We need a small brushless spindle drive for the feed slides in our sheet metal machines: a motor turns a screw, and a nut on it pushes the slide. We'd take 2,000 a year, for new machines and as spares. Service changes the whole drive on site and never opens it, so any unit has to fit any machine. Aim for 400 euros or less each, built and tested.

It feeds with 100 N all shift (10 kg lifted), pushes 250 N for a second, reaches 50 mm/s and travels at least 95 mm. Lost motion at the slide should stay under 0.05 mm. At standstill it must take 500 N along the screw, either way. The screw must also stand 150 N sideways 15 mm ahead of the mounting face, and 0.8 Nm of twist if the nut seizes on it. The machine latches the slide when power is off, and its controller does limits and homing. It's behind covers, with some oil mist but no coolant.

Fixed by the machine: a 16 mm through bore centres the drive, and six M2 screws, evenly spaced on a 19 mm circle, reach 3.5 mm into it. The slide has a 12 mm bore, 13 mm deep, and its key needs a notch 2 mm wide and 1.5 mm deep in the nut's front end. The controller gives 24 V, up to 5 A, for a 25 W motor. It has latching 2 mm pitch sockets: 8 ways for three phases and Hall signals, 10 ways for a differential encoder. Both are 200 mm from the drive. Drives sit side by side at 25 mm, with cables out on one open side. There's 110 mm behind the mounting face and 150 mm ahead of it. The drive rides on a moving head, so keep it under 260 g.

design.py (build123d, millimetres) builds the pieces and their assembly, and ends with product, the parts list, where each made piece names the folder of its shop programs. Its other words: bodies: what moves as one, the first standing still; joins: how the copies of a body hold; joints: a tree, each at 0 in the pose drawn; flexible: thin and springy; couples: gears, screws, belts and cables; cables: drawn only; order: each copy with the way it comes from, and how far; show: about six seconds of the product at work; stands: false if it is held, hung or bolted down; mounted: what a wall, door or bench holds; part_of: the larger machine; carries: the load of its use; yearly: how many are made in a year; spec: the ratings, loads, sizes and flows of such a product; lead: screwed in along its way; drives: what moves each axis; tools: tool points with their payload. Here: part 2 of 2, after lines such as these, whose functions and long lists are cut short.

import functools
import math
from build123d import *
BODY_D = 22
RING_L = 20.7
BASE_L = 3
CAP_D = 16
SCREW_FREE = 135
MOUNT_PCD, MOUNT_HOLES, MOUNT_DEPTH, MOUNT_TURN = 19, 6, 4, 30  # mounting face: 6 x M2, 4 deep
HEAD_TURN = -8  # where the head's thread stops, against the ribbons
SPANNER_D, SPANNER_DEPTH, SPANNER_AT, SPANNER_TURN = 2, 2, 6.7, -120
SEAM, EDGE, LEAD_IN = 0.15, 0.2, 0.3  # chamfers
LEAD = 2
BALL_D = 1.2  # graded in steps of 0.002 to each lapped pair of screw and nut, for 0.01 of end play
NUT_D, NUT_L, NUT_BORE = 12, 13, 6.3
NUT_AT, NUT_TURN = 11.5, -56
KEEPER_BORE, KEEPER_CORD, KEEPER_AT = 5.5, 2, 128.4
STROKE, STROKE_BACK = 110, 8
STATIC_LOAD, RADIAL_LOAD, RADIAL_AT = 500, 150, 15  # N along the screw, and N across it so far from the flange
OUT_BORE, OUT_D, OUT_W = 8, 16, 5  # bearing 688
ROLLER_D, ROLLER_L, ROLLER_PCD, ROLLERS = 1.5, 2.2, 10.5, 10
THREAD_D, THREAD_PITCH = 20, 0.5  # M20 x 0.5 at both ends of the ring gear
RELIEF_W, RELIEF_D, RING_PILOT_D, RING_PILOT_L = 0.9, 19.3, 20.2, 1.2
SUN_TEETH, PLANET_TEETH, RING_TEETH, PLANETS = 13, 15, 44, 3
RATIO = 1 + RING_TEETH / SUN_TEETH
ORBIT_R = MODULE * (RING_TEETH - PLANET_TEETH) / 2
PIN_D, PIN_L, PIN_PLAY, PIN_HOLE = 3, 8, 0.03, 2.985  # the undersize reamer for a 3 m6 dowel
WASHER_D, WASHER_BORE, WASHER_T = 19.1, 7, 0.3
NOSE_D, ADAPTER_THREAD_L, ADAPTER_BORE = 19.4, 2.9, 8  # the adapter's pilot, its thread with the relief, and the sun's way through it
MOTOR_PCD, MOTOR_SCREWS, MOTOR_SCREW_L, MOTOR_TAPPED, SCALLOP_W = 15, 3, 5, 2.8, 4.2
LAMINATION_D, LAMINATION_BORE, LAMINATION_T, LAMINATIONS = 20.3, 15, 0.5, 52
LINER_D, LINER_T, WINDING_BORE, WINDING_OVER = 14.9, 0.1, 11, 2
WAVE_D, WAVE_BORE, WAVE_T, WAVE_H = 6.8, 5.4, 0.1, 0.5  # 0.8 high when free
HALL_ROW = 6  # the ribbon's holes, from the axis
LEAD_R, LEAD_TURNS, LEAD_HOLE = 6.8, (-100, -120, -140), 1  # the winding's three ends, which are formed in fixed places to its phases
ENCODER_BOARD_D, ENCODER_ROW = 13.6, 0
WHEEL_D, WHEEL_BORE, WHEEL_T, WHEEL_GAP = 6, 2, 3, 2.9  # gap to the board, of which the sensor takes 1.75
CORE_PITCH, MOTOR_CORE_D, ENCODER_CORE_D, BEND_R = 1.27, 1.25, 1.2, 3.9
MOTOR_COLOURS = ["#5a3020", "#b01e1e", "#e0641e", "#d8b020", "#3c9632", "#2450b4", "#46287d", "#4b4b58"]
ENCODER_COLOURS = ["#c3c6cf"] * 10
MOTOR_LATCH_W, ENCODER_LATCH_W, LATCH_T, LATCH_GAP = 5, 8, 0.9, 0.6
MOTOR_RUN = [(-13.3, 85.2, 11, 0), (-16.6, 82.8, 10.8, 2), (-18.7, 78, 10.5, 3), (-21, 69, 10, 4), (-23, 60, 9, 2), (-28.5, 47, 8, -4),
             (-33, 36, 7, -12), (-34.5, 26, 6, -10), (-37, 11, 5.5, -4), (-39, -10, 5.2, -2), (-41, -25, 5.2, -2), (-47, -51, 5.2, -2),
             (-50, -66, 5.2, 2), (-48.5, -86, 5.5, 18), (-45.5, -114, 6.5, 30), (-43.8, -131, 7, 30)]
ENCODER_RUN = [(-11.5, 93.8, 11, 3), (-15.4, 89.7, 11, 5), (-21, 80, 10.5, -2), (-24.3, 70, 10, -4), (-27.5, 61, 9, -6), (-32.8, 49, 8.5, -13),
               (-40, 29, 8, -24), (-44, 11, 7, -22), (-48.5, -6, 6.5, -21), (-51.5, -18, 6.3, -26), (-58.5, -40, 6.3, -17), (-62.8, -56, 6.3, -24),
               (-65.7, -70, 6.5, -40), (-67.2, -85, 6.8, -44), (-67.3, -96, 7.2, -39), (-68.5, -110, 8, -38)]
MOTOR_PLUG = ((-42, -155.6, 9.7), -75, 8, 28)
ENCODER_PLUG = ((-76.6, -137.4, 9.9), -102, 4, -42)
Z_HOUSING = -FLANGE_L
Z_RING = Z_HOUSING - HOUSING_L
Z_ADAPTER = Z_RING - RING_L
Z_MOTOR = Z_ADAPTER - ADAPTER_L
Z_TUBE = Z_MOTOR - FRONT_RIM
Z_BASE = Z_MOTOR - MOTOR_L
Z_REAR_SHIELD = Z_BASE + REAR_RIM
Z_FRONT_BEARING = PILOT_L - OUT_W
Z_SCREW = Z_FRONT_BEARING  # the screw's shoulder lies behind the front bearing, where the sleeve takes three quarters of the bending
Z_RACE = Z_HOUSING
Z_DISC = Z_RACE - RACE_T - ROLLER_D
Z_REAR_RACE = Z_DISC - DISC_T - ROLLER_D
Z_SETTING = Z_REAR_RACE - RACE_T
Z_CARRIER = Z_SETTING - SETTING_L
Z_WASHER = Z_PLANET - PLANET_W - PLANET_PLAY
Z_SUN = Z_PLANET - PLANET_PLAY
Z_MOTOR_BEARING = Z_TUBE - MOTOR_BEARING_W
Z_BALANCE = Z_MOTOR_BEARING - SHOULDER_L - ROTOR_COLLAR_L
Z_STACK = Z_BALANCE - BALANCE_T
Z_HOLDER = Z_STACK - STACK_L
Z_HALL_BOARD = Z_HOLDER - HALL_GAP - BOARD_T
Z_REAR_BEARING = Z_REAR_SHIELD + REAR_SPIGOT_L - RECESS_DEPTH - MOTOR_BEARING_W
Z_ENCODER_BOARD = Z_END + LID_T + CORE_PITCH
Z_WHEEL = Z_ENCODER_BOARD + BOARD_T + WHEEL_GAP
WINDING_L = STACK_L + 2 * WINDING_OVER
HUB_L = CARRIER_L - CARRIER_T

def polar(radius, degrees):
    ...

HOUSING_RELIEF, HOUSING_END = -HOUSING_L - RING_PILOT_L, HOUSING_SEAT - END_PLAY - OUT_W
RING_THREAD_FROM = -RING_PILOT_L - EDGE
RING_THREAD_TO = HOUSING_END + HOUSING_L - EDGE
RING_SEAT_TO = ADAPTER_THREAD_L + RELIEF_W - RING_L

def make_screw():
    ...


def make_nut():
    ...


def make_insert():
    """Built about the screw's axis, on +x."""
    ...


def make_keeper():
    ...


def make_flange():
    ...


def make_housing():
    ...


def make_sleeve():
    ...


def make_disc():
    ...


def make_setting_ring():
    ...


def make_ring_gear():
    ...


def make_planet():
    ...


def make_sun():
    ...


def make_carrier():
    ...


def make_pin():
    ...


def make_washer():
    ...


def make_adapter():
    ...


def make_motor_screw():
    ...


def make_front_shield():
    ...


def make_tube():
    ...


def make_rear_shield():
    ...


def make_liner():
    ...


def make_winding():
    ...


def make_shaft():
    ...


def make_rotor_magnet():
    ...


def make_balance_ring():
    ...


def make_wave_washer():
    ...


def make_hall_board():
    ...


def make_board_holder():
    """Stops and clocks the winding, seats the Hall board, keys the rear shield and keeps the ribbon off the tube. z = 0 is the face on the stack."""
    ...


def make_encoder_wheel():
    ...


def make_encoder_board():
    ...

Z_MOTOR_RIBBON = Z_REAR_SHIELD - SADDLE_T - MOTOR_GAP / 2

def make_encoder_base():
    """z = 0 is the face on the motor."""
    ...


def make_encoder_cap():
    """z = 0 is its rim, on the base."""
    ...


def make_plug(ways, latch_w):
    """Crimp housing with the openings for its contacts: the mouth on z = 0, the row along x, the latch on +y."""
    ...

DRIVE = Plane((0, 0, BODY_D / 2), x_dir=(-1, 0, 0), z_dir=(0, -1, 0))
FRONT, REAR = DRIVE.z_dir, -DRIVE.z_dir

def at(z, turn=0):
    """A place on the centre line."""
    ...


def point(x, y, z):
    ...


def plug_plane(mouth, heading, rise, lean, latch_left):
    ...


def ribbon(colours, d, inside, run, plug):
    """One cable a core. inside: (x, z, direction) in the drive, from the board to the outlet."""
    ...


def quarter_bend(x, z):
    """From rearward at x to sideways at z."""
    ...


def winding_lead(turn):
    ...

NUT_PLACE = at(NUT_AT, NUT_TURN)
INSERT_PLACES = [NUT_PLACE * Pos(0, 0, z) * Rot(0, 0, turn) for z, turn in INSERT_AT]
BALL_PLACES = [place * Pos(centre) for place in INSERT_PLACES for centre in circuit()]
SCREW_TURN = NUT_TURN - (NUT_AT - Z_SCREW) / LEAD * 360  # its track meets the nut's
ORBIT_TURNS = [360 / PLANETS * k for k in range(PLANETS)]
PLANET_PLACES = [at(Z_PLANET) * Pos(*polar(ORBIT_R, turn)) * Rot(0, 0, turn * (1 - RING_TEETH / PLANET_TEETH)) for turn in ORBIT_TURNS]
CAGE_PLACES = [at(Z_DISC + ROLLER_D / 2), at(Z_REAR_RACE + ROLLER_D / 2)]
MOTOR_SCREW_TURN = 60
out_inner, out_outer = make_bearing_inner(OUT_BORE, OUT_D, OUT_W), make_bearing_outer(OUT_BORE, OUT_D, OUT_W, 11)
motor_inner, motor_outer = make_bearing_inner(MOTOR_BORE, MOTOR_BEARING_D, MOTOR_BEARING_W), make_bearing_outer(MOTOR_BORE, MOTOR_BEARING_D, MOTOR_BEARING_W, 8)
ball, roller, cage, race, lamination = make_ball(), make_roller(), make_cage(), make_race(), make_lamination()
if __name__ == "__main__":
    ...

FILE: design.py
    planet, pin, motor_screw, balance_ring = make_planet(), make_pin(), make_motor_screw(), make_balance_ring()
    assembly = Compound(children=[
        at(0, HEAD_TURN) * make_flange(),  # Front flange-1
        at(Z_HOUSING, SPANNER_TURN + HEAD_TURN) * make_housing(),  # Bearing housing-1
        *[at(z) * out_outer for z in (Z_FRONT_BEARING, Z_CARRIER - OUT_W)],  # Output bearing outer
        *[at(z) * out_inner for z in (Z_FRONT_BEARING, Z_CARRIER - OUT_W)],  # Output bearing inner
        at(0) * make_sleeve(),  # Thrust sleeve-1
        *[at(z) * race for z in (Z_RACE, Z_REAR_RACE)],  # Thrust race
        *[place * cage for place in CAGE_PLACES],  # Roller cage
        *[place * pocket * Rot(0, 90, 0) * roller for place in CAGE_PLACES for pocket in PolarLocations(ROLLER_PCD / 2, ROLLERS)],  # Thrust roller
        at(Z_DISC) * make_disc(),  # Centre disc-1
        at(Z_SETTING) * make_setting_ring(),  # Setting ring-1
        at(Z_SCREW, SCREW_TURN) * make_screw(),  # Ball screw-1
        NUT_PLACE * make_nut(),  # Ball nut-1
        *[place * make_insert() for place in INSERT_PLACES],  # Return insert
        *[place * ball for place in BALL_PLACES],  # Ball
        at(KEEPER_AT) * make_keeper(),  # Keeper ring-1
        at(Z_CARRIER) * make_carrier(),  # Carrier-1
        *[at(Z_CARRIER - HUB_L - PIN_L) * Pos(*polar(ORBIT_R, turn)) * pin for turn in ORBIT_TURNS],  # Planet pin
        *[place * planet for place in PLANET_PLACES],  # Planet
        at(Z_SUN) * make_sun(),  # Sun pinion-1
        at(Z_RING) * make_ring_gear(),  # Ring gear-1
        at(Z_WASHER - WASHER_T) * make_washer(),  # Planet washer-1
        at(Z_ADAPTER, MOTOR_SCREW_TURN) * make_adapter(),  # Motor adapter-1
        *[at(Z_ADAPTER, MOTOR_SCREW_TURN) * hole * motor_screw for hole in PolarLocations(MOTOR_PCD / 2, MOTOR_SCREWS)],  # Adapter screw
        at(Z_MOTOR, MOTOR_SCREW_TURN) * make_front_shield(),  # Front shield-1
        at(Z_TUBE) * make_tube(),  # Motor tube-1
        *[at(Z_STACK - LAMINATION_T * (k + 1)) * lamination for k in range(LAMINATIONS)],  # Lamination
        at(Z_STACK + WINDING_OVER - WINDING_L) * make_liner(),  # Liner-1
        at(Z_STACK + WINDING_OVER - WINDING_L) * make_winding(),  # Stator winding-1
        at(Z_SUN) * make_shaft(),  # Rotor shaft-1
        at(Z_STACK) * make_rotor_magnet(),  # Rotor magnet-1
        *[at(z) * balance_ring for z in (Z_BALANCE, Z_HOLDER)],  # Balance ring
        *[at(z) * motor_outer for z in (Z_MOTOR_BEARING, Z_REAR_BEARING)],  # Motor bearing outer
        *[at(z) * motor_inner for z in (Z_MOTOR_BEARING, Z_REAR_BEARING)],  # Motor bearing inner
        at(Z_REAR_BEARING - WAVE_H) * make_wave_washer(),  # Wave washer-1
        at(Z_HOLDER) * make_board_holder(),  # Board holder-1
        at(Z_HALL_BOARD) * make_hall_board(),  # Hall board-1
        at(Z_REAR_SHIELD) * make_rear_shield(),  # Rear shield-1
        at(Z_BASE) * make_encoder_base(),  # Encoder base-1
        at(Z_WHEEL + WHEEL_T) * make_encoder_wheel(),  # Encoder wheel-1
        at(Z_ENCODER_BOARD) * make_encoder_board(),  # Encoder board-1
        at(Z_BASE - BASE_L) * make_encoder_cap(),  # Encoder cap-1
        plug_plane(*MOTOR_PLUG, False).location * make_plug(len(MOTOR_COLOURS), MOTOR_LATCH_W),  # Motor plug-1
        plug_plane(*ENCODER_PLUG, True).location * make_plug(len(ENCODER_COLOURS), ENCODER_LATCH_W),  # Encoder plug-1
    ])


def copies(name, first, last):
    return [f"{name}-{k}" for k in range(first, last + 1)]


def put(names, way, travel):
    return {"put": [names] if isinstance(names, str) else names, "from": list(way), "travel": travel}


def radial(place):
    """From the centre line to a place."""
    return Vector(place.position.X, 0, place.position.Z - BODY_D / 2)


def load_ball(k):
    """Balls go in along the bore, and are set out into their greased track."""
    return {"put": [f"Ball-{k + 1}"], "path": [list(-radial(BALL_PLACES[k])), list(FRONT * (NUT_L + BALL_D))]}


CENTRE = list(DRIVE.origin)
SHEETS = copies("Lamination", 1, LAMINATIONS)
STAINLESS = {"material": "stainless steel 304", "finish": "stainless steel"}
BLACK = {"material": "PBT-GF30", "finish": "black plastic"}
BEARING_688 = {"bought": "ball bearing 688 ZZ, 8 x 16 x 5", "material": "bearing steel", "finish": "bright steel"}
BEARING_683 = {"bought": "ball bearing 683 ZZ, 3 x 7 x 3", "material": "bearing steel", "finish": "bright steel"}
MOTOR_SET = "slotless brushless motor stator winding and rotor magnet, 24 V 25 W, 23 mNm"

product = {
    "name": "Brushless ball screw spindle drive 22 mm, 25 W, screw 6 x 2 x 135",
    "yearly": 2000,
    "part_of": "sheet metal working machine",
    "pieces": {
        "Front flange": {"folder": "front_flange", **STAINLESS},
        "Bearing housing": {"folder": "bearing_housing", **STAINLESS, "threads": [{"male": True, "d": THREAD_D, "pitch": THREAD_PITCH, "from": [0, 0, HOUSING_END], "to": [0, 0, HOUSING_RELIEF - RELIEF_W]}]},
        "Output bearing outer": {**BEARING_688, "grams": 2.7},
        "Output bearing inner": {**BEARING_688, "grams": 1.1},
        "Thrust sleeve": {"folder": "thrust_sleeve", **STAINLESS},
        "Thrust race": {"folder": "thrust_race", "material": "bearing steel 100Cr6", "finish": "ground steel"},
        "Roller cage": {"folder": "roller_cage", "material": "brass C260", "finish": "brass"},
        "Thrust roller": {"bought": "needle roller 1.5 x 2.2, hardened and ground", "material": "bearing steel", "finish": "ground steel", "grams": 0.03},
        "Centre disc": {"folder": "centre_disc", "material": "bearing steel 100Cr6", "finish": "ground steel"},
        "Setting ring": {"folder": "setting_ring", **STAINLESS},
        "Ball screw": {"folder": "ball_screw", "material": "stainless steel 420", "finish": "stainless steel"},
        "Ball nut": {"folder": "ball_nut", "material": "bearing steel 100Cr6", "finish": "ground steel"},
        "Return insert": {"folder": "return_insert", "material": "brass C360", "finish": "brass"},
        "Ball": {"bought": "BALL 1.2"},
        "Keeper ring": {"bought": "ORING 5.5x2", "material": "rubber NBR", "finish": "black rubber"},
        "Carrier": {"folder": "carrier", "material": "alloy steel 42CrMo4", "finish": "steel"},
        "Planet pin": {"bought": "hardened dowel pin 3 m6 x 8, steel, ISO 8734", "material": "hardened steel, 60 HRC", "finish": "ground steel", "grams": 0.44},
        "Planet": {"folder": "planet", "material": "case-hardening steel 16MnCr5", "finish": "steel"},
        "Sun pinion": {"folder": "sun_pinion", "material": "case-hardening steel 16MnCr5", "finish": "steel"},
        "Ring gear": {"folder": "ring_gear", "material": "alloy steel 42CrMo4", "finish": "blackened steel", "threads": [
            {"male": False, "d": THREAD_D, "pitch": THREAD_PITCH, "from": [0, 0, RING_THREAD_FROM], "to": [0, 0, RING_THREAD_TO]},
            {"male": False, "d": THREAD_D, "pitch": THREAD_PITCH, "from": [0, 0, -RING_L], "to": [0, 0, RING_SEAT_TO - RELIEF_W]}]},
        "Planet washer": {"folder": "planet_washer", "material": "spring steel", "finish": "steel"},
        "Motor adapter": {"folder": "motor_adapter", "material": "brass C360", "finish": "brass", "threads": [{"male": True, "d": THREAD_D, "pitch": THREAD_PITCH, "from": [0, 0, ADAPTER_THREAD_L + LEAD_IN], "to": [0, 0, RELIEF_W]}]},
        "Adapter screw": {"bought": "ISO4762 M2x5"},
        "Front shield": {"folder": "front_shield", **STAINLESS},
        "Motor tube": {"folder": "motor_tube", **STAINLESS},
        "Lamination": {"folder": "lamination", "material": "electrical steel M400-50A", "finish": "grey steel"},
        "Liner": {"bought": "polyimide insulating sleeve 14.9 x 0.1 x 30", "material": "polyimide", "finish": "#c8781e plastic", "grams": 0.2},
        "Stator winding": {"bought": MOTOR_SET, "material": "copper, self-bonding wire", "finish": "copper", "grams": 13.5},
        "Rotor shaft": {"folder": "rotor_shaft", "material": "stainless steel 420", "finish": "ground steel"},
        "Rotor magnet": {"bought": MOTOR_SET, "material": "neodymium", "finish": "nickel", "grams": 14.1},
        "Balance ring": {"folder": "balance_ring", "material": "brass C360", "finish": "brass"},
        "Motor bearing outer": {**BEARING_683, "grams": 0.33},
        "Motor bearing inner": {**BEARING_683, "grams": 0.12},
        "Wave washer": {"bought": "wave spring washer for bearing 683, 6.8 x 5.4 x 0.1, 5 N", "material": "spring steel", "finish": "bright steel", "grams": 0.01, "flexible": True},
        "Board holder": {"folder": "board_holder", **BLACK},
        "Hall board": {"folder": "hall_board", "material": "FR4", "finish": "green plastic"},
        "Rear shield": {"folder": "rear_shield", **STAINLESS},
        "Encoder base": {"folder": "encoder_base", **BLACK},
        "Encoder wheel": {"bought": "diametric encoder magnet 6 x 2 H8 x 3, neodymium N35SH, 150 C", "material": "neodymium", "finish": "nickel", "grams": 0.57},
        "Encoder board": {"folder": "encoder_board", "material": "FR4", "finish": "green plastic"},
        "Encoder cap": {"folder": "encoder_cap", **BLACK},
        "Motor plug": {"bought": "JST PAP-08V-S plug with crimp contacts, 8 ways, 2 mm pitch, 3 A", "material": "polyamide", "finish": "white plastic", "grams": 0.7},
        "Encoder plug": {"bought": "JST PAP-10V-S plug with crimp contacts, 10 ways, 2 mm pitch, 3 A", "material": "polyamide", "finish": "white plastic", "grams": 0.9},
    },
    "bodies": {
        "frame": ["Front flange-1"],
        # The balls circulate in the nut, and cages and rollers go round at half the screw's speed; all run in grease
        "nut": ["Ball nut-1", *copies("Return insert", 1, 2), *copies("Ball", 1, len(BALL_PLACES))],
        "screw": ["Ball screw-1", "Keeper ring-1", "Thrust sleeve-1", "Setting ring-1", *copies("Thrust race", 1, 2), *copies("Roller cage", 1, 2),
                  *copies("Thrust roller", 1, 2 * ROLLERS), *copies("Output bearing inner", 1, 2), "Carrier-1", *copies("Planet pin", 1, PLANETS)],
        **{f"planet {k + 1}": [f"Planet-{k + 1}"] for k in range(PLANETS)},
        "rotor": ["Rotor shaft-1", "Rotor magnet-1", *copies("Balance ring", 1, 2), "Encoder wheel-1", "Sun pinion-1", *copies("Motor bearing inner", 1, 2)],
    },
    "joins": [
        ["Front flange-1", "Bearing housing-1", "weld"],  # laser, through the housing's lip
        ["Setting ring-1", "Thrust sleeve-1", "weld"],  # laser, once the rollers are preloaded
        ["Output bearing outer-1", "Front flange-1", "glue"],  # retaining compound: a press fit would take up the play of such thin rings
        ["Output bearing outer-2", "Bearing housing-1", "glue"],
        ["Output bearing inner-1", "Thrust sleeve-1", "glue"],
        ["Output bearing inner-2", "Carrier-1", "glue"],
        ["Ball screw-1", "Thrust sleeve-1", "glue"],  # a slip fit, which leaves the rollers' preload as it was set; shoulder and carrier shut the sleeve in
        ["Ball screw-1", "Carrier-1", "press"],  # on the knurl, with 1 kN against the screw's tip in a guide tube; the hub is bonded on the journal
        ["Keeper ring-1", "Ball screw-1", "press"],  # stretched on: it keeps the nut in transit, and is no stop for the motor
        *[[pin, "Carrier-1", "press"] for pin in copies("Planet pin", 1, PLANETS)],  # through the plate, until they stand on the anvil under it
        *[[insert, "Ball nut-1", "glue"] for insert in copies("Return insert", 1, 2)],
        ["Ring gear-1", "Bearing housing-1", "glue"],  # thread locker, here and on the next two lines: the torque reverses at every stroke
        ["Motor adapter-1", "Ring gear-1", "glue"],
        *[[screw, "Motor adapter-1", "glue"] for screw in copies("Adapter screw", 1, MOTOR_SCREWS)],
        ["Front shield-1", "Motor tube-1", "weld"],  # laser, while the tube is empty
        ["Rear shield-1", "Motor tube-1", "glue"],  # retaining compound: a press fit would stretch the thin tube, and pull the notched spigot off centre
        *[[sheet, following, "glue"] for sheet, following in zip(SHEETS, SHEETS[1:])],  # their own bonding varnish
        *[[sheet, other, "glue"] for sheet in (SHEETS[0], SHEETS[-1]) for other in ("Motor tube-1", "Liner-1")],  # over the pack's whole length
        ["Stator winding-1", "Liner-1", "glue"],
        ["Board holder-1", "Liner-1", "glue"],
        ["Motor bearing outer-1", "Front shield-1", "glue"],
        *[[ring, "Rotor shaft-1", "glue"] for ring in copies("Motor bearing inner", 1, 2) + copies("Balance ring", 1, 2)],
        *[[part, "Rotor shaft-1", "glue"] for part in ("Rotor magnet-1", "Encoder wheel-1", "Sun pinion-1")],
        ["Hall board-1", "Board holder-1", "glue"],
        ["Encoder base-1", "Rear shield-1", "glue"],
        ["Encoder board-1", "Encoder base-1", "glue"],
        ["Encoder cap-1", "Encoder base-1", "glue"],  # the drive is a spare part, and is changed whole
    ],
    "joints": [
        # The machine's slide keeps the nut from turning.
        {"name": "feed", "type": "slide", "on": "frame", "moves": "nut", "at": list(NUT_PLACE.position), "axis": FRONT, "range": [-STROKE_BACK, STROKE - STROKE_BACK]},
        {"name": "screw", "type": "hinge", "on": "frame", "moves": "screw", "at": CENTRE, "axis": FRONT},
        {"name": "rotor", "type": "hinge", "on": "frame", "moves": "rotor", "at": list(point(0, 0, Z_STACK)), "axis": FRONT},
        *[{"name": f"planet {k + 1}", "type": "hinge", "on": "screw", "moves": f"planet {k + 1}", "at": list(place.position), "axis": FRONT} for k, place in enumerate(PLANET_PLACES)],
    ],
    # The feed is the controller's axis, so the train is listed from it; the power runs the other way, from the rotor to the nut
    "couples": [
        {"follows": "screw", "drive": "feed", "ratio": -360 / LEAD, "between": ["Ball screw-1", "Ball-9"]},
        *[{"follows": f"planet {k + 1}", "drive": "screw", "ratio": -RING_TEETH / PLANET_TEETH, "between": [f"Planet-{k + 1}", "Ring gear-1"]} for k in range(PLANETS)],
        {"follows": "rotor", "drive": "screw", "ratio": RATIO, "between": ["Sun pinion-1", "Planet-1"]},
    ],
    # 23 mNm x 57/13 x 0.81 on a 2 mm lead give 257 N, and 280 N take 1.5 A for a second; the ball screw is rated lower. 8000 rpm give 61 mm/s.
    "drives": [{"joint": "feed", "by": ["Stator winding-1", "Rotor magnet-1"], "rated": 100, "peak": 280, "speed": 61, "brake": False}],
    # The payload rides on the machine's guide, and loads the nut along the screw only
    "tools": [{"on": "Ball nut-1", "at": list(point(0, 0, NUT_AT + NUT_L)), "payload_kg": 10}],
    # Rails, both from the machine's positioning controller, which also has the stop circuit and the travel limits:
    #   24 V, 1.4 A rated, 3 A peak: its six-transistor bridge -> motor plug 1 to 3 (brown, red, orange) -> Hall board -> the winding's three ends
    #   5 V, 30 mA: motor plug 4 and 5 (yellow, green) -> three Hall latches -> motor plug 6 to 8 (blue, violet, grey) -> its Hall inputs
    #   5 V, 100 mA: encoder plug 2 and 3 -> sensor and three RS-422 drivers -> a TVS array on each pair -> encoder plug 5 to 10 (A, B, index and their complements) -> its encoder input
    "cables": [
        *ribbon(MOTOR_COLOURS, MOTOR_CORE_D, [(HALL_ROW, Z_HALL_BOARD, (0, 0, -1)), *quarter_bend(HALL_ROW, Z_MOTOR_RIBBON)], MOTOR_RUN, MOTOR_PLUG),
        *ribbon(ENCODER_COLOURS, ENCODER_CORE_D, [(x, Z_ENCODER_BOARD - CORE_PITCH / 2, (1, 0, 0)) for x in (ENCODER_ROW, CAP_D / 2)], ENCODER_RUN, ENCODER_PLUG),
        *[winding_lead(turn) for turn in LEAD_TURNS],
    ],
    "order": [
        {"group": "thrust set", "steps": [
            {"put": ["Thrust sleeve-1"]}, put("Thrust race-1", REAR, 12), put("Roller cage-1", REAR, 12), put(copies("Thrust roller", 1, ROLLERS), REAR, 12),
            put("Centre disc-1", REAR, 12), put("Roller cage-2", REAR, 8), put(copies("Thrust roller", ROLLERS + 1, 2 * ROLLERS), REAR, 8),
            put("Thrust race-2", REAR, 6), put("Setting ring-1", REAR, 5)]},
        {"group": "nut", "steps": [
            {"put": ["Ball nut-1"]},
            *[put(f"Return insert-{k + 1}", radial(place * Pos(1, 0, 0)), 6) for k, place in enumerate(INSERT_PLACES)],
            *[load_ball(k) for k in sorted(range(len(BALL_PLACES)), key=lambda k: BALL_PLACES[k].position.dot(FRONT))]]},
        {"group": "carrier", "steps": [{"put": ["Carrier-1"]}, put(copies("Planet pin", 1, PLANETS), REAR, 8)]},
        {"group": "rotor", "steps": [  # each part goes up to a shoulder of the shaft
            {"put": ["Rotor shaft-1"]}, put("Balance ring-1", REAR, 50), put("Rotor magnet-1", REAR, 48), put("Balance ring-2", REAR, 22),
            put(["Motor bearing outer-1", "Motor bearing inner-1"], FRONT, 20)]},
        # The die drops the sheets on to a mandrel of their bore's size, on which they are pressed to length and baked into one pack.
        {"group": "pack", "steps": [{"put": SHEETS[:1]}, *[put(sheet, REAR, 2) for sheet in SHEETS[1:]]]},
        {"group": "stator", "steps": [  # on the winding's mandrel; its three ends go through the holder, and so fix its phases to the Hall latches
            {"put": ["Stator winding-1"]}, put("Liner-1", FRONT, 32), put("Board holder-1", REAR, 4), put("@pack", FRONT, 30)]},
        {"group": "rear end", "steps": [{"put": ["Rear shield-1"]}, put("Wave washer-1", FRONT, 8)]},
        {"group": "motor", "steps": [
            {"put": ["Motor tube-1"]}, put("Front shield-1", FRONT, 6), put("@stator", REAR, 44),
            put("@rotor", REAR, 62),  # a collet on the shaft's front end keeps it on the axis until the rear shield is in
            put("Hall board-1", REAR, 16),  # on to its ledge and key, with its ribbon; the winding's ends are then soldered through the open tube
            put(["Motor bearing outer-2", "Motor bearing inner-2"], REAR, 10), put("@rear end", REAR, 14),
            put("Encoder base-1", REAR, 10), put("Encoder wheel-1", REAR, 8), put("Encoder board-1", REAR, 4), put("Encoder cap-1", REAR, 8),
            put("Motor adapter-1", FRONT, 15), put(copies("Adapter screw", 1, MOTOR_SCREWS), FRONT, 12), put("Sun pinion-1", FRONT, 8)]},
        {"put": ["Bearing housing-1"]}, put("@thrust set", FRONT, 14), put("Front flange-1", FRONT, 12),
        put(["Output bearing outer-1", "Output bearing inner-1"], FRONT, 8), put(["Output bearing outer-2", "Output bearing inner-2"], REAR, 8),
        put("Ball screw-1", FRONT, 30), put("@carrier", REAR, 14),  # the hub passes the rear bearing while its compound is wet
        put("Ring gear-1", REAR, 20), put(copies("Planet", 1, PLANETS), REAR, 12), put("Planet washer-1", REAR, 8),
        put("@motor", REAR, 12),  # ring gear and motor are screwed home on their fine threads
        {**put("@nut", FRONT, SCREW_FREE - NUT_AT + 2.5), "lead": LEAD, "at": CENTRE}, put("Keeper ring-1", FRONT, 10),  # the nut is run on from its mandrel
        put(["Motor plug-1", "Encoder plug-1"], (0, 0, 1), 20),
    ],
    "show": [{"move": {"feed": STROKE - STROKE_BACK}, "seconds": 2.2}, {"move": {"feed": 45}, "seconds": 1.2}, {"move": {"feed": -STROKE_BACK}, "seconds": 1.2}, {"move": {"feed": 0}, "seconds": 0.8}],
    "stands": False,
    "mounted": ["Front flange-1"],
    "carries": [{"on": ["Ball nut-1"], "newtons": STATIC_LOAD, "way": list(REAR)}],
    "spec": {
        "grams": 225,
        "volts": 24, "watts": 25,
        "mates": [["Front flange-1", f"PCD {MOUNT_PCD}"]],
        "loads": [{"on": "Ball nut-1", "newtons": STATIC_LOAD, "way": list(FRONT)},
                  {"on": "Ball screw-1", "newtons": RADIAL_LOAD, "way": [0, 0, -1], "at": list(point(0, 0, RADIAL_AT))},
                  {"joint": "screw", "newton_metres": 0.8}],
    },
}
